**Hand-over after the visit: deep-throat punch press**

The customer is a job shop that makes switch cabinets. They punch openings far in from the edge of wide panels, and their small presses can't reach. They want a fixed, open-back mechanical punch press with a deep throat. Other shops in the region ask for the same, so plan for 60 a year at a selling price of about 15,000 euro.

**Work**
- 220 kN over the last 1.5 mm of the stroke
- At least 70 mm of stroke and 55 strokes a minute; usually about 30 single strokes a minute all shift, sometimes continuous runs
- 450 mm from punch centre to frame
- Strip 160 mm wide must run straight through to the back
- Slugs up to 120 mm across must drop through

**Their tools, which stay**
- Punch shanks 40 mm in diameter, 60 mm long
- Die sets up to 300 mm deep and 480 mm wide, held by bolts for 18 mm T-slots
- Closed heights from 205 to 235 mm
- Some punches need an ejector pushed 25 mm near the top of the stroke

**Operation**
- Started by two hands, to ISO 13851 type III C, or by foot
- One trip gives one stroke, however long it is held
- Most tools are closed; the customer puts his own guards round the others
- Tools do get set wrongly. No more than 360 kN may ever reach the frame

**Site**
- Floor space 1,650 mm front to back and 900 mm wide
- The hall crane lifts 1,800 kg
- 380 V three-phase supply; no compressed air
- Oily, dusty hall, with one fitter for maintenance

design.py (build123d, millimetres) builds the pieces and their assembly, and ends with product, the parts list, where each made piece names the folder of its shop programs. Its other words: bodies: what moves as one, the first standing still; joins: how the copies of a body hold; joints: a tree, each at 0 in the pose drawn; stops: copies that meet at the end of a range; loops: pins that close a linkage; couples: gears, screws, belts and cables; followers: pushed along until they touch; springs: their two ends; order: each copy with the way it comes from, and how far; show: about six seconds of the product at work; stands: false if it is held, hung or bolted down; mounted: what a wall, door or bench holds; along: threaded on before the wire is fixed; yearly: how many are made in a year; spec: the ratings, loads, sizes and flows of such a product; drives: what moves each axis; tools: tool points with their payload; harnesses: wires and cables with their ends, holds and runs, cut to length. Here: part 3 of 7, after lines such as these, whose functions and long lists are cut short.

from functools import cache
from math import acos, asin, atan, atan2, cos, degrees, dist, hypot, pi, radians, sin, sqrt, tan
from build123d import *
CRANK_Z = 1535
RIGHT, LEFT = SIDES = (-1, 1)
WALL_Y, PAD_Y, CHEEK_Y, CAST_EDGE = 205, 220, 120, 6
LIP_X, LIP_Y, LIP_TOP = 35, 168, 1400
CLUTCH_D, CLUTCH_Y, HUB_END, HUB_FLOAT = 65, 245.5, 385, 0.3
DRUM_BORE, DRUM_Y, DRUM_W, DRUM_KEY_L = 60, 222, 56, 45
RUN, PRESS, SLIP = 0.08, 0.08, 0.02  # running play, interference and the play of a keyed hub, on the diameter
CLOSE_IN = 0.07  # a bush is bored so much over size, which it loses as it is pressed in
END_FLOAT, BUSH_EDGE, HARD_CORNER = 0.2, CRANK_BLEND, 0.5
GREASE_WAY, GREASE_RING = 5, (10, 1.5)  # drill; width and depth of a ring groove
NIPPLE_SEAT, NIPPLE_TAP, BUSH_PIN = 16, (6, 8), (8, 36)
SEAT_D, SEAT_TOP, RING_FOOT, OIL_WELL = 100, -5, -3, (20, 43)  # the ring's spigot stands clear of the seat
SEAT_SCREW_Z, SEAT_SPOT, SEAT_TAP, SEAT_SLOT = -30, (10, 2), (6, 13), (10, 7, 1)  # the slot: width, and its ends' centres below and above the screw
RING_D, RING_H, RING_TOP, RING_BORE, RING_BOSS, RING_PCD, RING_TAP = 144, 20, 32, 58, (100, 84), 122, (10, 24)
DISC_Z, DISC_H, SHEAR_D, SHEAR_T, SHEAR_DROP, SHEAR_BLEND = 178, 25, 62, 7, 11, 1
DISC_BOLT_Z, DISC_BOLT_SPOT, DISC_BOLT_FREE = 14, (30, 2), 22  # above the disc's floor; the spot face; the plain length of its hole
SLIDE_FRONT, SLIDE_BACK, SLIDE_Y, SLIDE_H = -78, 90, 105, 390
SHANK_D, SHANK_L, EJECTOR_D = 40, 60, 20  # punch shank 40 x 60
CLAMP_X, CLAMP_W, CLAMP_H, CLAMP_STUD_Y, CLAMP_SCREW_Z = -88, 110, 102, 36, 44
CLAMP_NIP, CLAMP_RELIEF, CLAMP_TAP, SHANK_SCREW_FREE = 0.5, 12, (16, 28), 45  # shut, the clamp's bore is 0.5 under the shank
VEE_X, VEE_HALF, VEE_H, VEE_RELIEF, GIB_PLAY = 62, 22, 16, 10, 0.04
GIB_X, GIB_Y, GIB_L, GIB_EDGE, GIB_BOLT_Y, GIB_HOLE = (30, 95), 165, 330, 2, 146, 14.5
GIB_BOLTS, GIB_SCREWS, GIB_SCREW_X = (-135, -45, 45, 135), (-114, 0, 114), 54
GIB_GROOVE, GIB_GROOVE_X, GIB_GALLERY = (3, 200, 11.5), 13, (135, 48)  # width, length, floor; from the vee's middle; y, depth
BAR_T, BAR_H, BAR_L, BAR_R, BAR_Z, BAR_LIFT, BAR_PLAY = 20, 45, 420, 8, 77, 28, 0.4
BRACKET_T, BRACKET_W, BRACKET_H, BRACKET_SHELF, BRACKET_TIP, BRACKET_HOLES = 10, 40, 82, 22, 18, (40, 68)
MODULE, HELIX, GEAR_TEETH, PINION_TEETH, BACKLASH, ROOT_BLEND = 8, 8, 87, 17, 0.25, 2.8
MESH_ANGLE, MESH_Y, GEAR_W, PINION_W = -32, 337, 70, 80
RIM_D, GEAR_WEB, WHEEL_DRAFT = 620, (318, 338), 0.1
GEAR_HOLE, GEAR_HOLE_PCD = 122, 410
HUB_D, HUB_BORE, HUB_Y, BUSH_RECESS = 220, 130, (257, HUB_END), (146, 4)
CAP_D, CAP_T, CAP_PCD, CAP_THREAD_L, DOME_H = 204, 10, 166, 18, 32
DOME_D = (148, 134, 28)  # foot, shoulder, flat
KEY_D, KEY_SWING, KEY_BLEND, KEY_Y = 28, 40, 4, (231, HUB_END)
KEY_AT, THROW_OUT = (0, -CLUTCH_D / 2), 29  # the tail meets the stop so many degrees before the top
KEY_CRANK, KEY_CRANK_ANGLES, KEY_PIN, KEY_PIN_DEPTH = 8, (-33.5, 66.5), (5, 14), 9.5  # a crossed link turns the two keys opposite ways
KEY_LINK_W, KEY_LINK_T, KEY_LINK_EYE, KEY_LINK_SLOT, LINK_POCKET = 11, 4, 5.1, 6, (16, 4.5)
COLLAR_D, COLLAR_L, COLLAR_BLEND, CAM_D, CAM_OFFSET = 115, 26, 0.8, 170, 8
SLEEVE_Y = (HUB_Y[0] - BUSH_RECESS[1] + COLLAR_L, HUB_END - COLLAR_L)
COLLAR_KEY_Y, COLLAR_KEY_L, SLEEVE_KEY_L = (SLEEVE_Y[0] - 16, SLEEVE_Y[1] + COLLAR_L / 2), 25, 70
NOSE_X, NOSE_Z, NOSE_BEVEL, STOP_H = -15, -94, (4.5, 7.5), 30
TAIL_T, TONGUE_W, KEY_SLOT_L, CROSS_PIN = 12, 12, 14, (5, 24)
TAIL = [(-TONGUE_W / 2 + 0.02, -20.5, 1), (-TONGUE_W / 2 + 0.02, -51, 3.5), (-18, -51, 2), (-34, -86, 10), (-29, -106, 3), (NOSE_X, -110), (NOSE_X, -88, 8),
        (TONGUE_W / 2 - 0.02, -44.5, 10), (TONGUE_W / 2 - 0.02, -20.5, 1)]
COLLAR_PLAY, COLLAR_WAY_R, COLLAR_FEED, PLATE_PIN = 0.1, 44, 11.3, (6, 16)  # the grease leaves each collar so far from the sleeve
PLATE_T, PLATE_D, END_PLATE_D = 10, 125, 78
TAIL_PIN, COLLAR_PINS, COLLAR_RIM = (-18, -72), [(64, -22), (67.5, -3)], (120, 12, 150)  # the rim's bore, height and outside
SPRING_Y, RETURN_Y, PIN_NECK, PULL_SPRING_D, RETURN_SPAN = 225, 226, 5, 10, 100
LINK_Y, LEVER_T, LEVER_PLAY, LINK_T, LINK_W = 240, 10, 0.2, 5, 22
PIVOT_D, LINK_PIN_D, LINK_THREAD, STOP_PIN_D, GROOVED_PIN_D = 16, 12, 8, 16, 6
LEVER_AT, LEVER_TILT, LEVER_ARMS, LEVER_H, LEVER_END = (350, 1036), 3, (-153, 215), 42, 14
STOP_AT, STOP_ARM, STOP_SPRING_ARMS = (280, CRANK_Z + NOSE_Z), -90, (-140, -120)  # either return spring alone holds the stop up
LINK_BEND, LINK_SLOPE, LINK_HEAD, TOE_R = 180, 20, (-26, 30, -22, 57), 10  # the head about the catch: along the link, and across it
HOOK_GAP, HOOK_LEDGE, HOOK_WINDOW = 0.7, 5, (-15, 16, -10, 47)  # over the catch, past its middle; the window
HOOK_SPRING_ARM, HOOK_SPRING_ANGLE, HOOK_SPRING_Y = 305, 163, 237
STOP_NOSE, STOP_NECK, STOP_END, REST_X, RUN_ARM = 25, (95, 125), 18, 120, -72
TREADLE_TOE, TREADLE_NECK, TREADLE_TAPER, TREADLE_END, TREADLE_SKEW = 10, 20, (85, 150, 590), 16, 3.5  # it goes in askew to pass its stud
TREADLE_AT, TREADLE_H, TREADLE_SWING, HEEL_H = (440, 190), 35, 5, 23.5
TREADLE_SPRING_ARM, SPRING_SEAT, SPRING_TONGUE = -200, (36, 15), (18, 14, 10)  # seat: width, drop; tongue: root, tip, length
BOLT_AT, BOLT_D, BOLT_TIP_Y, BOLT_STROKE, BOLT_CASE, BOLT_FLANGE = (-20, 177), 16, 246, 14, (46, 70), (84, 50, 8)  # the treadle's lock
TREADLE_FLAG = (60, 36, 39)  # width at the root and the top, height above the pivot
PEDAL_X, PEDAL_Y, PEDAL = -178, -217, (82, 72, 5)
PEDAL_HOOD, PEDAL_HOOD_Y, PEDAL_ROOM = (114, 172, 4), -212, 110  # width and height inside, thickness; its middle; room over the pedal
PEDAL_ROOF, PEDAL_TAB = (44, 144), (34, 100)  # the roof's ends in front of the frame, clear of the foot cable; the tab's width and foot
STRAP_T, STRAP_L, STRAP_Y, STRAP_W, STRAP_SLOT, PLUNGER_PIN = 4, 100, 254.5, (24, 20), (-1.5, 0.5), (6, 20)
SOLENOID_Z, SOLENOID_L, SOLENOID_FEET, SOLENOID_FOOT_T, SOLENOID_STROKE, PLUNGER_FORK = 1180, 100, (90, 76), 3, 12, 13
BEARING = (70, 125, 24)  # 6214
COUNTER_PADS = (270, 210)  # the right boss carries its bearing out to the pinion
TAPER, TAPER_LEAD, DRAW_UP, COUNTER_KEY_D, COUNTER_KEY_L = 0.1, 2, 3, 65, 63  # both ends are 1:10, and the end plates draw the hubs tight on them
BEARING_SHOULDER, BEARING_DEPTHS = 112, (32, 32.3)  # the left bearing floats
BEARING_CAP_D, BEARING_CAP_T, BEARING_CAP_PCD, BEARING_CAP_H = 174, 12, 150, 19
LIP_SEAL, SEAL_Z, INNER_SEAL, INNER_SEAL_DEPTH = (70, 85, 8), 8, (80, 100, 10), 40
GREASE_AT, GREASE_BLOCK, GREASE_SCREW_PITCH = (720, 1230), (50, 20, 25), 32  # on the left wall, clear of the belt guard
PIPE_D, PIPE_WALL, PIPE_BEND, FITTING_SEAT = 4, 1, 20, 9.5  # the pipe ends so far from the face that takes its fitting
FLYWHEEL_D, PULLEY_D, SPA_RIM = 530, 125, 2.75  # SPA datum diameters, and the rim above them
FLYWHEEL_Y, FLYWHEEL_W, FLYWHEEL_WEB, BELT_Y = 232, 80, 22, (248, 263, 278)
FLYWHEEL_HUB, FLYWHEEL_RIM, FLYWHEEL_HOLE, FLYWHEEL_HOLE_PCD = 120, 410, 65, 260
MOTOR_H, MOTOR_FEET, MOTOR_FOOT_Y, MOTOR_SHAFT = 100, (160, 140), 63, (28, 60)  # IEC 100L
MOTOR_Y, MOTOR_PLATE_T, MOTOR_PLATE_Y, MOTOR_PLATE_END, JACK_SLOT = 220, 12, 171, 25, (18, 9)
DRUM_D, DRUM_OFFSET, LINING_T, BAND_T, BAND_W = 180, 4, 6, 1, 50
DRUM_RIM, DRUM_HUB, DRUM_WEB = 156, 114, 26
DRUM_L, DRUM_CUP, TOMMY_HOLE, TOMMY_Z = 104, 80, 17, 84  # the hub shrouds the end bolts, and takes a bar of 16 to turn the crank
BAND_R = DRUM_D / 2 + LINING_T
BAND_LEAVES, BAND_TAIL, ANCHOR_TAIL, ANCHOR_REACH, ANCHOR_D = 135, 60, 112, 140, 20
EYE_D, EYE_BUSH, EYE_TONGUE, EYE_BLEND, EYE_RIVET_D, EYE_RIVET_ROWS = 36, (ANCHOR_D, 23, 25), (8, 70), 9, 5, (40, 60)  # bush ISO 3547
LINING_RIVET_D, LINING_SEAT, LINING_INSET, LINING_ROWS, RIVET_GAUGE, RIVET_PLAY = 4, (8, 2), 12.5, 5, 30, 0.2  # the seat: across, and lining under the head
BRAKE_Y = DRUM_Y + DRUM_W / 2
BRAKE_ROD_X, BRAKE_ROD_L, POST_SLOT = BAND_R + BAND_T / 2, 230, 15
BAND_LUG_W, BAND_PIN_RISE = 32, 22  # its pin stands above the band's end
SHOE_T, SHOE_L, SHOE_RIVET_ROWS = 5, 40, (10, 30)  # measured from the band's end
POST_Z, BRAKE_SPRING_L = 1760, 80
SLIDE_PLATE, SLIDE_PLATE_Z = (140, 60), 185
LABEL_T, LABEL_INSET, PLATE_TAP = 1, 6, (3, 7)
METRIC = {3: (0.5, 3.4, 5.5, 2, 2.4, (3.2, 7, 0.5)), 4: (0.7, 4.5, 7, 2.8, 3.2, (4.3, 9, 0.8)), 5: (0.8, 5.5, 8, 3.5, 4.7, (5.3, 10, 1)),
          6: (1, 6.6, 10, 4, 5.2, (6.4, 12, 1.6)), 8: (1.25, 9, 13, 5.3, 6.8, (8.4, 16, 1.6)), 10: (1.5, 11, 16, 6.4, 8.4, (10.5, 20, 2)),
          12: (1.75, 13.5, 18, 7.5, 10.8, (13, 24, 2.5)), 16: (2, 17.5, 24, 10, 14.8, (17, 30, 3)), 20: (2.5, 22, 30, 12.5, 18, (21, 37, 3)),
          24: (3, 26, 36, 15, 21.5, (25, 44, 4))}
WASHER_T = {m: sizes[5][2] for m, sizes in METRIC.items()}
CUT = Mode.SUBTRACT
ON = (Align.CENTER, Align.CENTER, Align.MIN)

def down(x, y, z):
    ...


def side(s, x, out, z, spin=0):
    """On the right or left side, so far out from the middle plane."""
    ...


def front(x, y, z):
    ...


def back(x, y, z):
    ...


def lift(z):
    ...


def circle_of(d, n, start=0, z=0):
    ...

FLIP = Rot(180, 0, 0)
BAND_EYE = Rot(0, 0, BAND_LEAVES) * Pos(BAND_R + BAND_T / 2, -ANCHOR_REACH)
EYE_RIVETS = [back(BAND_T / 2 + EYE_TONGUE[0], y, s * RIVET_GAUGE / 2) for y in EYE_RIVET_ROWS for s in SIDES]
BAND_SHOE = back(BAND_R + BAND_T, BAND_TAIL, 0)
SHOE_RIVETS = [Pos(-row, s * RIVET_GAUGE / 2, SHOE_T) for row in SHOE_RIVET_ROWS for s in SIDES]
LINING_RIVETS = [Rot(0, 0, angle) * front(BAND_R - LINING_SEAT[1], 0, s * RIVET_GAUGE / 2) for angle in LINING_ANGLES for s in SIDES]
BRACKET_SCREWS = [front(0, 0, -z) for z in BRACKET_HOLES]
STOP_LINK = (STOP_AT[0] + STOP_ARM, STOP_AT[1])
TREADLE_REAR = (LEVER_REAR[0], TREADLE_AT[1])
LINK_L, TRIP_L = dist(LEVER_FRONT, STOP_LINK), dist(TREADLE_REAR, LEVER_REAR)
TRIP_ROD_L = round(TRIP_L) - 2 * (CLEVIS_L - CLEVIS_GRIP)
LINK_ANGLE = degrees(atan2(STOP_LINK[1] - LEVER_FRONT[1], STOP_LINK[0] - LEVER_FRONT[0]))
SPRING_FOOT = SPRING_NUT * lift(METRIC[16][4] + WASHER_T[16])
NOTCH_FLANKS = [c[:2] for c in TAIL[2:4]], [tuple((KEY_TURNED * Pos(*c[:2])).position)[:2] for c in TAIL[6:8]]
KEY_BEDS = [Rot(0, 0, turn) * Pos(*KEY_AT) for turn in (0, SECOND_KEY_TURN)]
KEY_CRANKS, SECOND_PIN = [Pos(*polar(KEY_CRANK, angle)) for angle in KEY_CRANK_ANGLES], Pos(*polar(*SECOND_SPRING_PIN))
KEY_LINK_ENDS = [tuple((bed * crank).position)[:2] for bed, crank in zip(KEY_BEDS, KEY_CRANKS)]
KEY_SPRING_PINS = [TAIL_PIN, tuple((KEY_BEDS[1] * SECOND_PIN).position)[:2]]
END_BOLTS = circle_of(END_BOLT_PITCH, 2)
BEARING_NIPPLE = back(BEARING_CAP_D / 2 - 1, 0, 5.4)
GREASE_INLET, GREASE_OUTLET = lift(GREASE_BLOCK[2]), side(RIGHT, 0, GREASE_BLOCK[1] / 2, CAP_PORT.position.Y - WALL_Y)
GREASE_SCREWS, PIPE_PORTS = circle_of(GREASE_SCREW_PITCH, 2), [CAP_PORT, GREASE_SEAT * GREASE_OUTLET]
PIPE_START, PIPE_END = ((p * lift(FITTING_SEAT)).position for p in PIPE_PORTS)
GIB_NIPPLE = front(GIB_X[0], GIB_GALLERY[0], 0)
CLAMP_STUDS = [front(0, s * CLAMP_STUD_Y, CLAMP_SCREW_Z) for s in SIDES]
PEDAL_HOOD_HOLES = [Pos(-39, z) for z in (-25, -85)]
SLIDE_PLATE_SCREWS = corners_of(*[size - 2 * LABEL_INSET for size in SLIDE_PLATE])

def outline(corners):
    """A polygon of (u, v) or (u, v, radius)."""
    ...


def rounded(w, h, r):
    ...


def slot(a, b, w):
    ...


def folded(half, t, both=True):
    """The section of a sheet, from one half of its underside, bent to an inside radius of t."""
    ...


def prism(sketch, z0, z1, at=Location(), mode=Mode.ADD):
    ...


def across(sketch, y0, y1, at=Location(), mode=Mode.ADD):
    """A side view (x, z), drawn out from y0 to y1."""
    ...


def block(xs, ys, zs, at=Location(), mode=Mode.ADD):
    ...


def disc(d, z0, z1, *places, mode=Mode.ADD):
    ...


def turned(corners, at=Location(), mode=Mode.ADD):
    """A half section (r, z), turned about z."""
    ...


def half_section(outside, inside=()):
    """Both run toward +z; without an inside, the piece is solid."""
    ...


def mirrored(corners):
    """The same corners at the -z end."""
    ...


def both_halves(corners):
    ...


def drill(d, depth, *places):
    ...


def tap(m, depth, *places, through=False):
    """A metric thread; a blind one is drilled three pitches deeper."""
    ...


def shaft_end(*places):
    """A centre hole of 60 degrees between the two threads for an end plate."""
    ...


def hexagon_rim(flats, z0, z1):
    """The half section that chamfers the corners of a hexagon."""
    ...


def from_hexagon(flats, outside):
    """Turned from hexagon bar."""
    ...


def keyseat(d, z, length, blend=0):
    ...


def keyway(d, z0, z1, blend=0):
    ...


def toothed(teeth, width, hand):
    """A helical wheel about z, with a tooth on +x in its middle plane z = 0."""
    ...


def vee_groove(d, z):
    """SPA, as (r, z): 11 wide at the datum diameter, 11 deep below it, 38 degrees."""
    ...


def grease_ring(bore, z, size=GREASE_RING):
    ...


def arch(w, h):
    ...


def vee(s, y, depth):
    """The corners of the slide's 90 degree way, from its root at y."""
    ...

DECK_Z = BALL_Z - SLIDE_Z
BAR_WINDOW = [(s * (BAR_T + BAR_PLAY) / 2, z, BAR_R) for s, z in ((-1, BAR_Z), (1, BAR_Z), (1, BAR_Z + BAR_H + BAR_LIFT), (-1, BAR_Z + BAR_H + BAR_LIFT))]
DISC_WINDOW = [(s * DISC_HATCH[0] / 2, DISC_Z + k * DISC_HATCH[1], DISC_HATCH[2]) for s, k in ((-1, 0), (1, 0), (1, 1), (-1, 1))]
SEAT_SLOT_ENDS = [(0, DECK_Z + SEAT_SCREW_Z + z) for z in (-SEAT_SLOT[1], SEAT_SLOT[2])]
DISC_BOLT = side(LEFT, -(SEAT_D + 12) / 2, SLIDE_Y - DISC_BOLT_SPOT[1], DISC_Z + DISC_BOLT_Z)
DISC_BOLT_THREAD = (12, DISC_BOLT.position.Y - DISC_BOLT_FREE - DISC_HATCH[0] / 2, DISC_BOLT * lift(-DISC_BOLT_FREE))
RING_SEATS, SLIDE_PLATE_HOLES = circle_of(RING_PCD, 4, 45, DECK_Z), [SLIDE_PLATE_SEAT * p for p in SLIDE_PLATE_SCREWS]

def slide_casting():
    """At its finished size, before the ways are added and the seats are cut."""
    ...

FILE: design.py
def make_slide():
    with BuildPart() as part:
        add(slide_casting())
        for s in SIDES:
            prism(outline(vee(s, SLIDE_Y, VEE_H)), 0, SLIDE_H)
        prism(arch(CLAMP_W, CLAMP_H), 0, -CLAMP_X, front(0, 0, 0), CUT)
        drill(SHANK_D, SHANK_L, FLIP)
        drill(EJECTOR_D, BAR_Z + BAR_R, FLIP)
        tap(*CLAMP_TAP, *CLAMP_STUDS)
        across(outline(BAR_WINDOW), -SLIDE_Y, SLIDE_Y, mode=CUT)
        drill(SEAT_D, DECK_Z - DISC_Z, lift(DECK_Z))
        # The overload disc slides out on a level floor behind the slide plate; a bolt across the hatch keeps it in its bore
        prism(outline(DISC_WINDOW), SLIDE_FRONT, 0, back(0, 0, 0), CUT)
        prism(slot(*SEAT_SLOT_ENDS, SEAT_SLOT[0]), SLIDE_FRONT, 0, back(0, 0, 0), CUT)
        disc(DISC_BOLT_SPOT[0], 0, DISC_BOLT_SPOT[1], DISC_BOLT, mode=CUT)
        drill(METRIC[12][1], DISC_BOLT_FREE, DISC_BOLT)
        tap(*DISC_BOLT_THREAD, through=True)
        tap(*RING_TAP, *RING_SEATS)
        tap(*PLATE_TAP, *SLIDE_PLATE_HOLES)
    return part.part


CLAMP_SIZE, CLAMP_BORE, SHANK_SCREW = (CLAMP_W - 1, CLAMP_H - 0.5), down(CLAMP_NIP, 0, 0), front(CLAMP_X, 0, CLAMP_SCREW_Z)


def make_shank_clamp():
    with BuildPart() as part:
        prism(arch(*CLAMP_SIZE), 0, -CLAMP_X, front(0, 0, 0))
        drill(SHANK_D, SHANK_L, CLAMP_BORE)
        block((-CLAMP_RELIEF, 0), (-CLAMP_W, CLAMP_W), (SHANK_L, CLAMP_H), mode=CUT)  # clears the knockout
        disc(METRIC[16][1], 0, -CLAMP_X, *CLAMP_STUDS, mode=CUT)
        drill(METRIC[16][1], SHANK_SCREW_FREE, SHANK_SCREW)
        tap(16, -CLAMP_X, SHANK_SCREW, through=True)
    return part.part


def make_slide_plate():
    with BuildPart() as part:
        prism(rounded(*SLIDE_PLATE, 4), 0, LABEL_T)
        disc(METRIC[3][1], 0, LABEL_T, *SLIDE_PLATE_SCREWS, mode=CUT)
    return part.part


GIB_FACE, GIB_ROOT = SLIDE_Y + 1, SLIDE_Y + GIB_PLAY
GIB_HOLES = [front(GIB_X[0], GIB_BOLT_Y, z) for z in GIB_BOLTS]
GIB_FEEDS = [side(RIGHT, VEE_X + s * GIB_GROOVE_X, -SLIDE_Y - GIB_GROOVE[2], 0) for s in SIDES]
GIB_FEED_L = GIB_GALLERY[0] - SLIDE_Y - GIB_GROOVE[2]


def make_gib():
    """The left gib about the slide's axis; turned over, it is the right one."""
    w, length, floor = GIB_GROOVE
    with BuildPart() as part:
        block(GIB_X, (GIB_FACE, GIB_Y), (-GIB_L / 2, GIB_L / 2))
        chamfer(part.edges().filter_by(Axis.Z).group_by(Axis.Y)[-1], GIB_EDGE)
        prism(outline(vee(LEFT, GIB_ROOT, VEE_HALF - 1)), -GIB_L / 2, GIB_L / 2, mode=CUT)
        block((VEE_X - VEE_RELIEF / 2, VEE_X + VEE_RELIEF / 2), (SLIDE_Y, SLIDE_Y + VEE_HALF), (-GIB_L, GIB_L), mode=CUT)
        drill(GIB_HOLE, GIB_X[1] - GIB_X[0], *GIB_HOLES)
        # From the nipple a gallery feeds a groove in each flank
        tap(*NIPPLE_TAP, GIB_NIPPLE)
        drill(GREASE_WAY, GIB_GALLERY[1], GIB_NIPPLE)
        for feed in GIB_FEEDS:
            prism(slot((0, -length / 2), (0, length / 2), w), 0, floor, feed, CUT)
        drill(w, GIB_FEED_L, *GIB_FEEDS)
    return part.part


BAR_PINS = [back(BAR_T / 2, s * (SLIDE_Y + (GROOVED_PIN_D + BAR_PLAY) / 2), BAR_H / 2) for s in SIDES]


def make_knockout_bar():
    with BuildPart() as part:
        across(rounded(BAR_T, BAR_H, BAR_R), -BAR_L / 2, BAR_L / 2, lift(BAR_H / 2))
        drill(GROOVED_PIN_D, BAR_T, *BAR_PINS)
    return part.part


def angle_side(reach):
    """An angle that hangs on the face x = 0, with its shelf under z = 0, as (x, z)."""
    tip = -reach - BRACKET_TIP
    return outline([(0, 0), (tip, 0, 2), (tip, -BRACKET_SHELF, 2), (-BRACKET_T, -BRACKET_SHELF, 9), (-BRACKET_T, -BRACKET_H, 2), (0, -BRACKET_H)])


def angle_block(reach):
    across(angle_side(reach), -BRACKET_W / 2, BRACKET_W / 2)
    disc(METRIC[10][1], 0, BRACKET_T, *BRACKET_SCREWS, mode=CUT)


KNOCK_SCREW = Pos(-LIP_X, 0)


def make_knockout_bracket():
    with BuildPart() as part:
        angle_block(LIP_X)
        tap(16, BRACKET_SHELF, KNOCK_SCREW, through=True)
    return part.part


# ---------------------------------------------------------------- Main gear and clutch


def wheel_side(hub, rim, hub_face, web_face, rim_face, blend):
    """One side of a cast wheel from hub to rim, with draft and blends, as (r, z)."""
    return [(hub, hub_face), (hub + abs(hub_face - web_face) * WHEEL_DRAFT, web_face, blend),
            (rim - abs(rim_face - web_face) * WHEEL_DRAFT, web_face, blend), (rim, rim_face)]


GEAR_SIDES = [wheel_side(HUB_D / 2, RIM_D / 2, hub - MESH_Y, web - MESH_Y, s * GEAR_W / 2, 12) for s, hub, web in zip(SIDES, HUB_Y, GEAR_WEB)]
GEAR_HOLES = circle_of(GEAR_HOLE_PCD, 6)
CAP_SCREWS = circle_of(CAP_PCD, 3, 60, HUB_Y[1] - MESH_Y)


def make_main_gear():
    """z = 0 is the middle of the teeth."""
    hub = [y - MESH_Y for y in HUB_Y]
    rim, half = RIM_D / 2 + 10, GEAR_W / 2
    with BuildPart() as centre:
        turned([(HUB_BORE / 2, hub[0]), *GEAR_SIDES[0], (rim, -half), (rim, half), *GEAR_SIDES[1][::-1], (HUB_BORE / 2, hub[1])])
        disc(GEAR_HOLE, -half, half, *GEAR_HOLES, mode=CUT)
        drill(*BUSH_RECESS, lift(hub[1]))
        keyway(HUB_BORE, *hub)
        tap(8, CAP_THREAD_L, *CAP_SCREWS)
    with BuildPart() as part:
        add(toothed(GEAR_TEETH, GEAR_W, -1))
        disc(RIM_D + 10, -GEAR_W, GEAR_W, mode=CUT)
        add(centre.part)
    return part.part


WHEEL_BUSH_R, WHEEL_RING_Z, WHEEL_RING = (HUB_BORE + PRESS) / 2, 14.5, (5, 1.5)
WHEEL_BUSH_OUTSIDE = [((BUSH_RECESS[0] - 1) / 2, 0), ((BUSH_RECESS[0] - 1) / 2, BUSH_RECESS[1]), (WHEEL_BUSH_R, BUSH_RECESS[1]), (WHEEL_BUSH_R, COLLAR_L - 2),
                      (WHEEL_BUSH_R - 1, COLLAR_L)]
WHEEL_BUSH_INSIDE = [((COLLAR_D + CLOSE_IN) / 2 + r, z) for r, z in ((1, 0), (0, 1), (0, COLLAR_L))]


def make_wheel_bush():
    """The flange lies at z = 0"""
    with BuildPart() as part:
        turned(half_section(WHEEL_BUSH_OUTSIDE, WHEEL_BUSH_INSIDE))
        grease_ring(COLLAR_D, WHEEL_RING_Z, WHEEL_RING)
    return part.part


SLEEVE_L, SLEEVE_R, SLEEVE_BORE = SLEEVE_Y[1] - SLEEVE_Y[0], (HUB_BORE + PRESS) / 2, CLUTCH_D + 1
SLEEVE_OUTSIDE = [(SLEEVE_R - 1, 0), (SLEEVE_R, 2), (SLEEVE_R, SLEEVE_L - 0.5), (SLEEVE_R - 0.5, SLEEVE_L)]
SLEEVE_GROOVE_D, SLEEVE_GROOVES, SLEEVE_KEYSEAT = KEY_D + 0.5, circle_of(CLUTCH_D, 3, -90), (HUB_BORE, SLEEVE_L / 2, SLEEVE_KEY_L, HARD_CORNER)


def make_drive_sleeve():
    """Three half-round grooves take the two keys"""
    with BuildPart() as part:
        turned(half_section(SLEEVE_OUTSIDE))
        Hole(SLEEVE_BORE / 2)
        disc(SLEEVE_GROOVE_D, 0, SLEEVE_L, *SLEEVE_GROOVES, mode=CUT)
        keyseat(*SLEEVE_KEYSEAT)
    return part.part


COLLAR_R, INNER_COLLAR_L = (COLLAR_D - COLLAR_PLAY) / 2, SLEEVE_Y[0] - CLUTCH_Y - 0.2
COLLAR_FLANGE_T = INNER_COLLAR_L - COLLAR_L
CAM_CENTRE = Pos(-CAM_OFFSET, 0)
INNER_COLLAR = [(COLLAR_RIM[2] / 2 - 0.5, -COLLAR_RIM[1]), (COLLAR_RIM[2] / 2, 0.5 - COLLAR_RIM[1]), (COLLAR_RIM[2] / 2, COLLAR_FLANGE_T),
                (COLLAR_R, COLLAR_FLANGE_T, COLLAR_BLEND), (COLLAR_R, INNER_COLLAR_L - 2), (COLLAR_R - 1, INNER_COLLAR_L)]
COLLAR_RECESS = [(COLLAR_RIM[0] / 2, -COLLAR_RIM[1]), (COLLAR_RIM[0] / 2, 0, HARD_CORNER)]
OUTER_COLLAR = [(COLLAR_R - 1, 0), (COLLAR_R, 2), (COLLAR_R, COLLAR_L - 0.5), (COLLAR_R - 0.5, COLLAR_L)]
GREASE_PORT, PLATE_PIN_AT = Pos(-COLLAR_WAY_R, 0), Pos(COLLAR_WAY_R, 0)

# Diameter, depth, place; the grease runs from the hub cap through the outer collar and the sleeve's free grooves to the inner one
INNER_COLLAR_PINS = [(GROOVED_PIN_D, COLLAR_RIM[1] + COLLAR_FLANGE_T, down(*at, -COLLAR_RIM[1])) for at in COLLAR_PINS]
OUTER_COLLAR_PINS = [(PLATE_PIN[0], COLLAR_L, PLATE_PIN_AT * lift(COLLAR_L))]
INNER_COLLAR_WAYS = [(GREASE_WAY, COLLAR_FEED + 3, GREASE_PORT * lift(INNER_COLLAR_L)), (4, COLLAR_R - COLLAR_WAY_R, front(-COLLAR_R, 0, INNER_COLLAR_L - COLLAR_FEED))]
OUTER_COLLAR_WAYS = [(GREASE_WAY, COLLAR_L, GREASE_PORT * lift(COLLAR_L)), (4, COLLAR_R - COLLAR_WAY_R, front(-COLLAR_R, 0, COLLAR_FEED))]


def collar(outside, holes):
    length = outside[-1][1]
    turned(half_section(outside))
    drill(CLUTCH_D, length, lift(length))
    drill(KEY_D, length, *[bed * lift(length) for bed in KEY_BEDS])
    keyway(CLUTCH_D, 0, length, HARD_CORNER)
    for hole in holes:
        drill(*hole)


def make_inner_collar():
    """The key's tail swings in a notch of its rim, and its flange is the cam that unhooks the stop link"""
    with BuildPart() as notch:
        prism(outline([*NOTCH_FLANKS[0], (0, -CAM_D), *NOTCH_FLANKS[1]]), -COLLAR_RIM[1], 0)
        fillet(notch.faces().sort_by(Axis.Z)[-1].edges(), HARD_CORNER)
    with BuildPart() as part:
        disc(CAM_D, 0, COLLAR_FLANGE_T, CAM_CENTRE)
        collar(INNER_COLLAR, INNER_COLLAR_PINS + INNER_COLLAR_WAYS)
        turned(half_section(COLLAR_RECESS), mode=CUT)
        add(notch.part, mode=CUT)
    return part.part


def make_outer_collar():
    with BuildPart() as part:
        collar(OUTER_COLLAR, OUTER_COLLAR_PINS + OUTER_COLLAR_WAYS)
    return part.part


KEY_R, KEY_L = KEY_D / 2 - 0.03, KEY_Y[1] - KEY_Y[0]
KEY_OUTSIDE = [(KEY_R - KEY_BLEND, 0), (KEY_R, KEY_BLEND), (KEY_R, KEY_L - 1), (KEY_R - 1, KEY_L)]
KEY_RELIEF = [y + s * KEY_BLEND - KEY_Y[0] for s, y in zip(SIDES, SLEEVE_Y)]
TAIL_Z, CROSS_PIN_AT = KEY_SLOT_L - TAIL_T, back(0, 0, KEY_SLOT_L - TAIL_T / 2)
TAIL_CROSS_HOLE = Pos(*KEY_AT, -TAIL_Z) * CROSS_PIN_AT * lift(TONGUE_W / 2)

KEY_PIN_HOLES = [(KEY_PIN[0], KEY_PIN_DEPTH, crank * lift(KEY_L)) for crank in KEY_CRANKS]
SECOND_PIN_HOLE = (GROOVED_PIN_D, KEY_SLOT_L, SECOND_PIN * FLIP)


def clutch_key(pin_hole):
    """About its own axis; its middle is cut away flush with the crankshaft."""
    turned(half_section(KEY_OUTSIDE))
    turned(half_section([(CLUTCH_D, z) for z in KEY_RELIEF], [(CLUTCH_D / 2, z, KEY_BLEND) for z in KEY_RELIEF]), Pos(0, CLUTCH_D / 2), CUT)
    drill(*pin_hole)


def make_rotating_key():
    """It drives the crank, and its inner end is slotted for the tail"""
    with BuildPart() as part:
        clutch_key(KEY_PIN_HOLES[0])
        across(rounded(TONGUE_W, 2 * (KEY_SLOT_L + HARD_CORNER), HARD_CORNER), -KEY_D, KEY_D, mode=CUT)
        disc(CROSS_PIN[0], -KEY_D, KEY_D, CROSS_PIN_AT, mode=CUT)
    return part.part


def make_key_tail():
    """About the crank axis"""
    with BuildPart() as part:
        prism(outline(TAIL), 0, TAIL_T)
        drill(GROOVED_PIN_D, TAIL_T, Pos(*TAIL_PIN, TAIL_T))
        drill(CROSS_PIN[0], TONGUE_W, TAIL_CROSS_HOLE)
    return part.part


def make_second_key():
    """It keeps the crank from running ahead of the gear, and lies flush whenever the driving key does"""
    with BuildPart() as part:
        clutch_key(KEY_PIN_HOLES[1])
        drill(*SECOND_PIN_HOLE)
    return part.part


def make_key_link():
    """About the crank axis; it draws the second key out, and its slot lets the driving key turn in first"""
    near, far = map(Vector, KEY_LINK_ENDS)
    with BuildPart() as part:
        prism(slot(*KEY_LINK_ENDS, KEY_LINK_W), 0, KEY_LINK_T)
        disc(KEY_LINK_EYE, 0, KEY_LINK_T, Pos(near), mode=CUT)
        prism(slot(tuple(far + (near - far).normalized() * KEY_LINK_SLOT), KEY_LINK_ENDS[1], KEY_PIN[0] + LEVER_PLAY), 0, KEY_LINK_T, mode=CUT)
    return part.part


def plate_rim(d):
    return [(d / 2 - 0.5, 0), (d / 2, 0.5), (d / 2, PLATE_T - 2), (d / 2 - 2, PLATE_T)]


PLATE_HOLES = [(PLATE_PIN[0] + 0.2, PLATE_T, PLATE_PIN_AT * lift(PLATE_T)), (GREASE_WAY + 3, PLATE_T, GREASE_PORT * lift(PLATE_T))]
POCKET_ENDS = [KEY_LINK_ENDS[0], tuple((KEY_BEDS[1] * Rot(0, 0, -KEY_SWING) * KEY_CRANKS[1]).position)[:2]]


def make_retaining_plate():
    """The key link lies in its pocket"""
    with BuildPart() as part:
        turned(half_section(plate_rim(PLATE_D)))
        Hole(METRIC[16][1] / 2)
        prism(slot(*POCKET_ENDS, LINK_POCKET[0]), 0, LINK_POCKET[1], mode=CUT)
        for hole in PLATE_HOLES:
            drill(*hole)
    return part.part


def make_end_plate():
    with BuildPart() as part:
        turned(half_section(plate_rim(END_PLATE_D)))
        disc(METRIC[10][1], 0, PLATE_T, *END_BOLTS, mode=CUT)
    return part.part


DOME_WALL, CAP_HOLES = 7, circle_of(CAP_PCD, 3, 60, CAP_T)
HUB_CAP_OUTSIDE = [(CAP_D / 2, 0), (CAP_D / 2, CAP_T, 3), (DOME_D[0] / 2, CAP_T, 2), (DOME_D[1] / 2, DOME_H - 2, 10), (DOME_D[2] / 2, DOME_H)]
HUB_CAP_INSIDE = [(DOME_D[0] / 2 - DOME_WALL, 0), (DOME_D[1] / 2 - DOME_WALL, DOME_H - DOME_WALL, 6), (0, DOME_H - DOME_WALL), (0, DOME_H)]


def make_hub_cap():
    with BuildPart() as part:
        turned(half_section(HUB_CAP_OUTSIDE, HUB_CAP_INSIDE))
        drill(METRIC[8][1], CAP_T, *CAP_HOLES)
        drill(10, DOME_WALL, lift(DOME_H))  # M10 x 1
    return part.part


# ---------------------------------------------------------------- Trip linkage: each lever about its pivot


# Diameter and place of the reamed holes
STOP_HOLES = [(PIVOT_D, 0), *[(GROOVED_PIN_D, x) for x in STOP_SPRING_ARMS]]
SIDE_LEVER_HOLES, TREADLE_HOLES = [(PIVOT_D, 0), *[(LINK_PIN_D, x) for x in LEVER_ARMS]], [(PIVOT_D, 0)]
CATCH_HOLES, CATCH_R = [Pos(arm, 0, LEVER_T / 2) for arm in (STOP_ARM, RUN_ARM)], (LINK_PIN_D - RUN) / 2


def lever(corners, holes):
    prism(outline(corners), -LEVER_T / 2, LEVER_T / 2)
    for d, x in holes:
        disc(d, -LEVER_T, LEVER_T, Pos(x, 0), mode=CUT)


def make_clutch_stop(stock=0):
    """After a tap that found no groove, the bevel pushes the tail back and lets the nose rise"""
    nose, h = NOSE_X - STOP_AT[0], STOP_H / 2
    corners = [(nose + NOSE_BEVEL[0], 0), (nose - stock, -NOSE_BEVEL[1] * (1 + stock / NOSE_BEVEL[0])), (nose - stock, -STOP_NOSE), (STOP_END, -h, 12), (STOP_END, h, 12),
               (nose + STOP_NECK[1], h), (nose + STOP_NECK[0], 0)]
    with BuildPart() as part:
        lever(corners, STOP_HOLES)
        tap(LINK_THREAD, LEVER_T, *CATCH_HOLES, through=True)
    return part.part


def make_side_lever():
    x0, x1, h = LEVER_ARMS[0] - LEVER_END, LEVER_ARMS[1] + LEVER_END, LEVER_H / 2
    with BuildPart() as part:
        lever([(x, z, 3) for x, z in ((x0, -h), (x1, -h), (x1, h), (x0, h))], SIDE_LEVER_HOLES)
    return part.part


def make_treadle():
    """Its flag masks the lock's bolt over the whole swing, so that the bolt can shoot only under the raised treadle.
    The trip rod stands in a slot of its heel, so that the solenoid leaves the treadle at rest"""
    toe, heel, h = PEDAL_X - PEDAL[0] / 2 + TREADLE_TOE - TREADLE_AT[0], TREADLE_REAR[0] - TREADLE_AT[0], TREADLE_H / 2
    belly = [(toe + x, h - depth) for x, depth in zip(TREADLE_TAPER, (TREADLE_NECK, TREADLE_NECK, TREADLE_H))]
    (seat, drop), (root, tip, length), floor = SPRING_SEAT, SPRING_TONGUE, (RUN + LEVER_PLAY) / 2
    tongue = [(TREADLE_SPRING_ARM + x, z - drop) for x, z in both_halves([(-seat / 2, 0), (-root / 2, 0), (-tip / 2, -length)])]
    end = [(heel + TREADLE_END, -h, 10), (heel + TREADLE_END, HEEL_H, 14), (heel - TREADLE_END / 2, HEEL_H, 14), (heel - 2 * TREADLE_END, h)]
    flag = [(BOLT_AT[0] - TREADLE_AT[0] + x, *rest) for x, *rest in both_halves([(TREADLE_FLAG[0] / 2, h, 10), (TREADLE_FLAG[1] / 2, TREADLE_FLAG[2], 6)])]
    with BuildPart() as part:
        lever([(toe, h), (toe, h - TREADLE_TOE), *belly[:2], *tongue, belly[2], *end, *flag], TREADLE_HOLES)
        prism(slot((heel, floor), (heel, floor + SOLENOID_STROKE), LINK_PIN_D + LEVER_PLAY), -LEVER_T, LEVER_T, mode=CUT)
    return part.part


def make_pedal_hood():
    """From the underside of its roof; the left cheek runs back to the tab on the frame"""
    (w, h, t), (start, end), (tab, foot) = PEDAL_HOOD, PEDAL_ROOF, PEDAL_TAB
    with BuildPart() as part:
        prism(folded([(w / 2, 0), (w / 2, -h)], t), start, end)
        block((-w / 2 - t, -w / 2), (-h, -2 * t), (0, end))
        block((-w / 2 - t, tab - w / 2), (-foot, -2 * t), (0, t))
        disc(METRIC[6][1], 0, t, *PEDAL_HOOD_HOLES, mode=CUT)
    return part.part


def make_pedal():
    with BuildPart() as part:
        prism(rounded(*PEDAL[:2], 4), 0, PEDAL[2])
    return part.part


LINK_OFFSET = LINK_T + LEVER_T + WASHER_T[12] + 2 * LEVER_PLAY
LINK_SIDE = [(LINK_W + x, z) for x, z in ((LINK_BEND, 0), (LINK_BEND + LINK_OFFSET / tan(radians(LINK_SLOPE)), LINK_OFFSET), (2 * LINK_L, LINK_OFFSET))]
LINK_EYE, LINK_SPRING_HOLE = lift(LINK_T), Pos(HOOK_SPRING_ARM, 0, LINK_OFFSET + LINK_T)
TOE = Vector(CAM_D / 2 - CAM_OFFSET + TOE_R - STOP_LINK[0], CRANK_Z - STOP_LINK[1]).rotate(Axis.Z, -LINK_ANGLE)


def stop_link_plan(length=LINK_L):
    """Along x from the side lever's screw to the catch; the crank lies toward +y."""
    (foot, top, rear, fore), (low, high, behind, wide), head = LINK_HEAD, HOOK_WINDOW, Pos(length, 0)
    neck = [(2.5 * foot, s * LINK_W / 2) for s in SIDES]
    with BuildSketch() as plan:
        add(slot((0, 0), (length, 0), LINK_W))
        add(head * outline([neck[0], (foot, rear, 10), (top, rear, 10), (top, fore), (foot, fore, 10), neck[1]]))
        add(head * slot((top - TOE_R, fore - TOE_R), (TOE.X, TOE.Y), 2 * TOE_R))
        ledge = [(CATCH_R + HOOK_GAP, behind, 3), (CATCH_R + HOOK_GAP, HOOK_LEDGE), (high, HOOK_LEDGE, 3)]
        add(head * outline([(low, behind, 3), *ledge, (high, wide, 3), (low, wide, 3)]), mode=CUT)
    return plan.sketch


def make_stop_link():
    """The ledge in its window draws the stop down, until the cam pushes its toe aside; it hooks on again only once the trip is let go.
    For continuous strokes the setter moves the catch screw to the stop's rear hole, where it holds the toe off the cam"""
    with BuildPart() as part:
        across(folded(LINK_SIDE, LINK_T, both=False), -LINK_L, LINK_L, Pos(-LINK_W, 0))
        prism(stop_link_plan(), -1, LINK_OFFSET + LINK_T + 1, mode=Mode.INTERSECT)
        drill(LINK_THREAD + LEVER_PLAY, LINK_T, LINK_EYE)
        drill(GROOVED_PIN_D, LINK_T, LINK_SPRING_HOLE)
    return part.part


def stud_end(m, length, shoulder=0, way=-1):
    """The half section of a threaded end with its relief; from the shoulder it points along way."""
    pitch = METRIC[m][0]
    core = m / 2 - 0.75 * pitch
    corners = [(core, 0), (core, 2 * pitch), (m / 2, 2 * pitch), (m / 2, length - 0.75 * pitch), (core, length)]
    return [(r, shoulder + way * z) for r, z in corners[::way]]


# Across flats, threaded ends as for stud_end, and the corners between them
LEVER_SEAT, LINK_FACE = LEVER_T + 2 * LEVER_PLAY, LINK_Y - LEVER_T / 2 - LEVER_PLAY
PIVOT_HEXAGON = LINK_FACE - PAD_Y
LINK_SCREW = (18, [(LINK_THREAD, LINK_T + LINK_THREAD, 0, -1)],
              [((LINK_PIN_D - RUN) / 2, 0), ((LINK_PIN_D - RUN) / 2, LEVER_SEAT), *hexagon_rim(18, LEVER_SEAT, LEVER_SEAT + 7)])
PIVOT_STUD = (30, [(16, 22, 0, -1), (12, 20, PIVOT_HEXAGON + LEVER_SEAT, 1)],
              [*hexagon_rim(30, 0, PIVOT_HEXAGON), ((PIVOT_D - RUN) / 2, PIVOT_HEXAGON), ((PIVOT_D - RUN) / 2, PIVOT_HEXAGON + LEVER_SEAT)])


def stud_outside(ends, body):
    return [*stud_end(*ends[0]), *body, *(stud_end(*ends[1]) if ends[1:] else [])]


def hexagon_stud(flats, ends, body):
    return from_hexagon(flats, stud_outside(ends, body))


def make_link_screw():
    with BuildPart() as part:
        add(hexagon_stud(*LINK_SCREW))
    return part.part


def make_pivot_stud():
    with BuildPart() as part:
        add(hexagon_stud(*PIVOT_STUD))
    return part.part


def make_trip_rod():
    """M12 at both ends."""
    with BuildPart() as part:
        disc(12, 0, TRIP_ROD_L)
        chamfer(part.edges().filter_by(GeomType.CIRCLE), 1)
    return part.part


def make_solenoid_strap():
    faces, (foot, top) = (-STRAP_T / 2, STRAP_T / 2), (w / 2 for w in STRAP_W)
    with BuildPart() as part:
        prism(outline(both_halves([(foot, -foot, 10), (top, STRAP_L + PLUNGER_FORK)])), *faces)
        prism(slot(*[(x, 0) for x in STRAP_SLOT], LINK_PIN_D + LEVER_PLAY), *faces, mode=CUT)
        disc(PLUNGER_PIN[0], *faces, Pos(0, STRAP_L), mode=CUT)
    return part.part


def coil(outer, wire, length):
    with BuildPart() as part:
        disc(outer, 0, length)
        disc(outer - 2 * wire, 0, length, mode=CUT)
    return part.part


HOOK_R = GROOVED_PIN_D / 2

# Springs: outside, wire, fitted length, free length, active coils
KEY_SPRING = (PULL_SPRING_D, 1.2, dist(KEY_SPRING_PINS[0], COLLAR_PINS[0]) - 2 * HOOK_R, 54, 33)
SECOND_SPRING = (PULL_SPRING_D, 1.2, dist(KEY_SPRING_PINS[1], COLLAR_PINS[1]) - 2 * HOOK_R, 27, 9)
RETURN_SPRING = (PULL_SPRING_D, 1.25, RETURN_SPAN - 2 * HOOK_R, 60, 36)
TREADLE_SPRING = (28, 3.6, TREADLE_AT[1] - SPRING_SEAT[1] - SPRING_FOOT.position.Z, 105, 12)
BRAKE_SPRING = (28, 4.5, BRAKE_SPRING_L, 95, 12)


def make_key_spring():
    return coil(*KEY_SPRING[:3])


def make_return_spring():
    return coil(*RETURN_SPRING[:3])


def make_second_spring():
    return coil(*SECOND_SPRING[:3])


def make_treadle_spring():
    return coil(*TREADLE_SPRING[:3])


def make_brake_spring():
    return coil(*BRAKE_SPRING[:3])


# ---------------------------------------------------------------- Brake


DRUM_CENTRE = Pos(0, -DRUM_OFFSET)
DRUM_OUTSIDE = [(DRUM_D / 2 - 1, 0), (DRUM_D / 2, 1), (DRUM_D / 2, DRUM_W - 1), (DRUM_D / 2 - 1, DRUM_W)]
DRUM_RECESS = [(DRUM_RIM / 2, DRUM_W), (DRUM_RIM / 2 - 2, DRUM_WEB, 6), (DRUM_HUB / 2 + 3, DRUM_WEB, 6), (DRUM_HUB / 2, DRUM_L)]
DRUM_INSIDE = [(DRUM_BORE / 2 + 1, 0), (DRUM_BORE / 2, 1), (DRUM_BORE / 2, DRUM_W), (DRUM_CUP / 2, DRUM_W), (DRUM_CUP / 2, DRUM_L - 1), (DRUM_CUP / 2 + 1, DRUM_L)]
TOMMY_HOLES = [Rot(0, 0, 90 * k) * back(DRUM_HUB / 2 + DRUM_OFFSET + 2, 0, TOMMY_Z) for k in range(4)]


def make_brake_drum():
    """The rim runs off centre, so that the band grips hardest as the crank nears the top, and runs almost free at the bottom."""
    with BuildPart() as part:
        turned(half_section(DRUM_OUTSIDE + DRUM_RECESS), DRUM_CENTRE)
        turned(half_section(DRUM_INSIDE), mode=CUT)
        keyway(DRUM_BORE, 0, DRUM_W)
        drill(TOMMY_HOLE, DRUM_CUP / 2, *TOMMY_HOLES)
    return part.part


def round_the_drum(r, t):
    section = outline([(r, -BAND_W / 2), (r + t, -BAND_W / 2), (r + t, BAND_W / 2), (r, BAND_W / 2)])
    revolve(Rot(0, 0, BAND_LEAVES) * Rot(90, 0, 0) * section, Axis.Z, 360 - BAND_LEAVES)


def make_brake_band():
    """Thin spring steel: the free strip between eye and lining flexes as the drum rises and falls."""
    wide, thick = (-BAND_W / 2, BAND_W / 2), (BAND_R, BAND_R + BAND_T)
    with BuildPart() as part:
        round_the_drum(BAND_R, BAND_T)
        block(thick, (0, BAND_TAIL), wide)
        block(thick, (-ANCHOR_TAIL, 0), wide, Rot(0, 0, BAND_LEAVES))
        drill(EYE_RIVET_D + RIVET_PLAY, EYE_TONGUE[0] + BAND_T, *[BAND_EYE * p for p in EYE_RIVETS])
        drill(EYE_RIVET_D + RIVET_PLAY, SHOE_T + BAND_T, *[BAND_SHOE * p for p in SHOE_RIVETS])
        drill(LINING_RIVET_D + RIVET_PLAY, LINING_T, *LINING_RIVETS)
    return part.part


def band_eye_side():
    near, (t, length) = BAND_T / 2, EYE_TONGUE
    with BuildSketch() as sketch:
        Circle(EYE_D / 2)
        add(outline([(near, 0), (near + t, 0), (near + t, length, 3), (near, length, 1)]))
        fillet([v for v in sketch.vertices() if 1 < v.Y < EYE_D / 2], EYE_BLEND)
    return sketch.sketch


def make_band_eye():
    """The drum draws the band away from this end, whose bore lies in line with it."""
    with BuildPart() as part:
        prism(band_eye_side(), -BAND_W / 2, BAND_W / 2)
        Hole(EYE_BUSH[1] / 2)
        drill(EYE_RIVET_D + RIVET_PLAY, EYE_TONGUE[0], *EYE_RIVETS)
    return part.part


def make_brake_lining():
    with BuildPart() as part:
        round_the_drum(DRUM_D / 2, LINING_T)
        disc(LINING_SEAT[0], 0, LINING_T, *LINING_RIVETS, mode=CUT)
        drill(LINING_RIVET_D + RIVET_PLAY, LINING_T, *LINING_RIVETS)
    return part.part


ANCHOR_PIN = [BRAKE_Y - PAD_Y + s * (BAND_W / 2 + LEVER_PLAY) for s in SIDES]
ANCHOR_STUD = (30, [(16, 22, 0, -1), (12, 20, ANCHOR_PIN[1], 1)], [*hexagon_rim(30, 0, ANCHOR_PIN[0]), *[((ANCHOR_D - RUN) / 2, z) for z in ANCHOR_PIN]])


def make_brake_anchor():
    with BuildPart() as part:
        add(hexagon_stud(*ANCHOR_STUD))
    return part.part


def make_band_shoe():
    """It carries the lug, and is riveted to the band, which takes no weld."""
    with BuildPart() as part:
        prism(rounded(SHOE_L, BAND_W, 3), 0, SHOE_T, Pos(-SHOE_L / 2, 0))
        drill(EYE_RIVET_D + RIVET_PLAY, SHOE_T, *SHOE_RIVETS)
    return part.part


def make_band_lug():
    """About the pin of the brake rod's clevis, which lies in line with the band."""
    half, foot, seam = BAND_LUG_W / 2, -BAND_PIN_RISE - SHOE_L, BAND_T / 2 + SHOE_T
    with BuildPart() as part:
        lever([(seam, foot), (half, foot, 5), (half, half, 12), (-half, half, 12), (-half, -half, 12), (seam, 3 - BAND_PIN_RISE, 2)], [(LINK_PIN_D + LEVER_PLAY, 0)])
    return part.part


POST_REACH = BRAKE_Y - PAD_Y


def make_brake_post():
    with BuildPart() as part:
        angle_block(POST_REACH)
        prism(slot((-POST_REACH, 0), (-2 * POST_REACH, 0), POST_SLOT), -BRACKET_SHELF, 0, mode=CUT)
    return part.part


# ---------------------------------------------------------------- Countershaft, belts and motor mount


BEARING_SEAT_R, COUNTER_BODY_R = BEARING[0] / 2 + 0.005, INNER_SEAL[0] / 2
BEARING_YS, HUB_YS = [pad - BEARING_DEPTHS[0] for pad in COUNTER_PADS], (MESH_Y - PINION_W / 2, FLYWHEEL_Y)


def taper(face, *depths):
    """Corners of a tapered seat, so deep in a hub whose inner face is at z = face."""
    return [(BEARING_SEAT_R - (TAPER_LEAD + depth) * TAPER / 2, face + depth) for depth in depths]


def countershaft_end(bearing, hub, length):
    start, (r, z) = taper(hub, -TAPER_LEAD, length - DRAW_UP - 1)
    return [(COUNTER_BODY_R, bearing - 2), (COUNTER_BODY_R - 0.7, bearing), (BEARING_SEAT_R, bearing, 1), start, (r, z), (r - 1, z + 1)]


COUNTER_ENDS = [countershaft_end(*end) for end in zip(BEARING_YS, HUB_YS, (PINION_W, FLYWHEEL_W))]
COUNTERSHAFT = mirrored(COUNTER_ENDS[1]) + COUNTER_ENDS[0]
COUNTER_TIPS = [lift(COUNTERSHAFT[-1][1]), down(0, 0, COUNTERSHAFT[0][1])]
COUNTER_KEY_Y = (MESH_Y, -FLYWHEEL_Y - FLYWHEEL_W / 2)  # in closed seats in the middle of each hub, clear of the end plates
COUNTER_KEYSEATS = [(COUNTER_KEY_D, y, COUNTER_KEY_L) for y in COUNTER_KEY_Y]


def make_countershaft():
    """Along z, the pinion's end at +z."""
    with BuildPart() as part:
        turned(half_section(COUNTERSHAFT))
        for seat in COUNTER_KEYSEATS:
            keyseat(*seat)
        shaft_end(*COUNTER_TIPS)
    return part.part


PINION_INSIDE = taper(-PINION_W / 2, 0, PINION_W)


def make_pinion():
    with BuildPart() as part:
        add(toothed(PINION_TEETH, PINION_W, 1))
        turned(half_section(PINION_INSIDE), mode=CUT)
        keyway(COUNTER_KEY_D, -PINION_W, PINION_W, HARD_CORNER)
    return part.part


SPIGOT_R, SPIGOT_Z = BEARING[1] / 2 - 0.03, BEARING[2] + 0.1 - BEARING_DEPTHS[0]
BEARING_CAP_OUTSIDE = [(SPIGOT_R - 1, SPIGOT_Z), (SPIGOT_R, SPIGOT_Z + 1), (SPIGOT_R, 0), (BEARING_CAP_D / 2, 0), (BEARING_CAP_D / 2, BEARING_CAP_T),
                       (SPIGOT_R, BEARING_CAP_T), (BEARING_SHOULDER / 2, BEARING_CAP_H)]
BEARING_CAP_INSIDE = [(BEARING_SHOULDER / 2, SPIGOT_Z), (BEARING_SHOULDER / 2, SEAL_Z), (LIP_SEAL[1] / 2 + 0.3, SEAL_Z), (LIP_SEAL[1] / 2, SEAL_Z + 0.8),
                      (LIP_SEAL[1] / 2, SEAL_Z + LIP_SEAL[2]), (LIP_SEAL[0] / 2 + 1.5, SEAL_Z + LIP_SEAL[2]), (LIP_SEAL[0] / 2 + 1.5, BEARING_CAP_H)]
BEARING_CAP_HOLES, BEARING_FEED_L = circle_of(BEARING_CAP_PCD, 4, 45, BEARING_CAP_T), (BEARING_CAP_D - BEARING_SHOULDER) / 2


def make_bearing_cap():
    with BuildPart() as part:
        turned(half_section(BEARING_CAP_OUTSIDE, BEARING_CAP_INSIDE))
        drill(METRIC[10][1], BEARING_CAP_T, *BEARING_CAP_HOLES)
        disc(10, 0, 2, BEARING_NIPPLE, mode=CUT)
        tap(*NIPPLE_TAP, BEARING_NIPPLE)
        drill(GREASE_WAY, BEARING_FEED_L, BEARING_NIPPLE)
    return part.part


GREASE_WAYS = [(GREASE_INLET, GREASE_BLOCK[2] - GREASE_OUTLET.position.Z + 4), (GREASE_OUTLET, GREASE_BLOCK[1] / 2 + 4)]


def make_grease_block():
    """It brings the nipple of the flywheel's bearing out from behind the belt guard."""
    with BuildPart() as part:
        Box(*GREASE_BLOCK, align=ON)
        disc(METRIC[6][1], 0, GREASE_BLOCK[2], *GREASE_SCREWS, mode=CUT)
        for port, depth in GREASE_WAYS:
            drill(GREASE_WAY, depth, port)
            tap(*NIPPLE_TAP, port, through=True)
    return part.part


def make_grease_pipe():
    """From the bearing cap backward between wall and guard, and down to the block."""
    run = PIPE_END - PIPE_START
    with BuildPart() as part:
        with BuildLine():
            FilletPolyline((0, 0, 0), (run.X, 0, 0), (run.X, 0, run.Z), radius=PIPE_BEND)
        with BuildSketch(Plane.YZ):
            Circle(PIPE_D / 2)
            Circle(PIPE_D / 2 - PIPE_WALL, mode=CUT)
        sweep()
    return part.part


FLYWHEEL_SIDES = [wheel_side(FLYWHEEL_HUB / 2, FLYWHEEL_RIM / 2, z, (FLYWHEEL_W + s * FLYWHEEL_WEB) / 2, z, 10) for s, z in zip(SIDES, (0, FLYWHEEL_W))]
FLYWHEEL_HOLES = circle_of(FLYWHEEL_HOLE_PCD, 6)
FLYWHEEL_GROOVES = [vee_groove(FLYWHEEL_D, y - FLYWHEEL_Y) for y in BELT_Y]


def make_flywheel():
    r, w = FLYWHEEL_D / 2 + SPA_RIM, FLYWHEEL_W
    with BuildPart() as part:
        turned([*taper(0, w, 0), *FLYWHEEL_SIDES[0], (r - 2, 0), (r, 2), (r, w - 2), (r - 2, w), *FLYWHEEL_SIDES[1][::-1]])
        for groove in FLYWHEEL_GROOVES:
            turned(groove, mode=CUT)
        disc(FLYWHEEL_HOLE, 0, w, *FLYWHEEL_HOLES, mode=CUT)
        keyway(COUNTER_KEY_D, 0, w)
    return part.part


PULLEY_R, PULLEY_W, PULLEY_HUB_R, PULLEY_RIM_W = PULLEY_D / 2 + SPA_RIM, BELT_Y[-1] + 10 - MOTOR_Y, 30, 50
PULLEY_OUTSIDE = [(PULLEY_HUB_R - 1, 0), (PULLEY_HUB_R, 1), (PULLEY_HUB_R, PULLEY_W - PULLEY_RIM_W), (PULLEY_R - 0.5, PULLEY_W - PULLEY_RIM_W),
                  (PULLEY_R, PULLEY_W - PULLEY_RIM_W + 0.5), (PULLEY_R, PULLEY_W - 0.5), (PULLEY_R - 0.5, PULLEY_W)]
PULLEY_GROOVES, PULLEY_SCREW = [vee_groove(PULLEY_D, y - MOTOR_Y) for y in BELT_Y], side(LEFT, 0, PULLEY_HUB_R, 10)


def make_motor_pulley():
    with BuildPart() as part:
        turned(half_section(PULLEY_OUTSIDE))
        Hole(MOTOR_SHAFT[0] / 2)
        for groove in PULLEY_GROOVES:
            turned(groove, mode=CUT)
        keyway(MOTOR_SHAFT[0], 0, PULLEY_W)
        tap(6, PULLEY_HUB_R - MOTOR_SHAFT[0] / 2, PULLEY_SCREW, through=True)
    return part.part
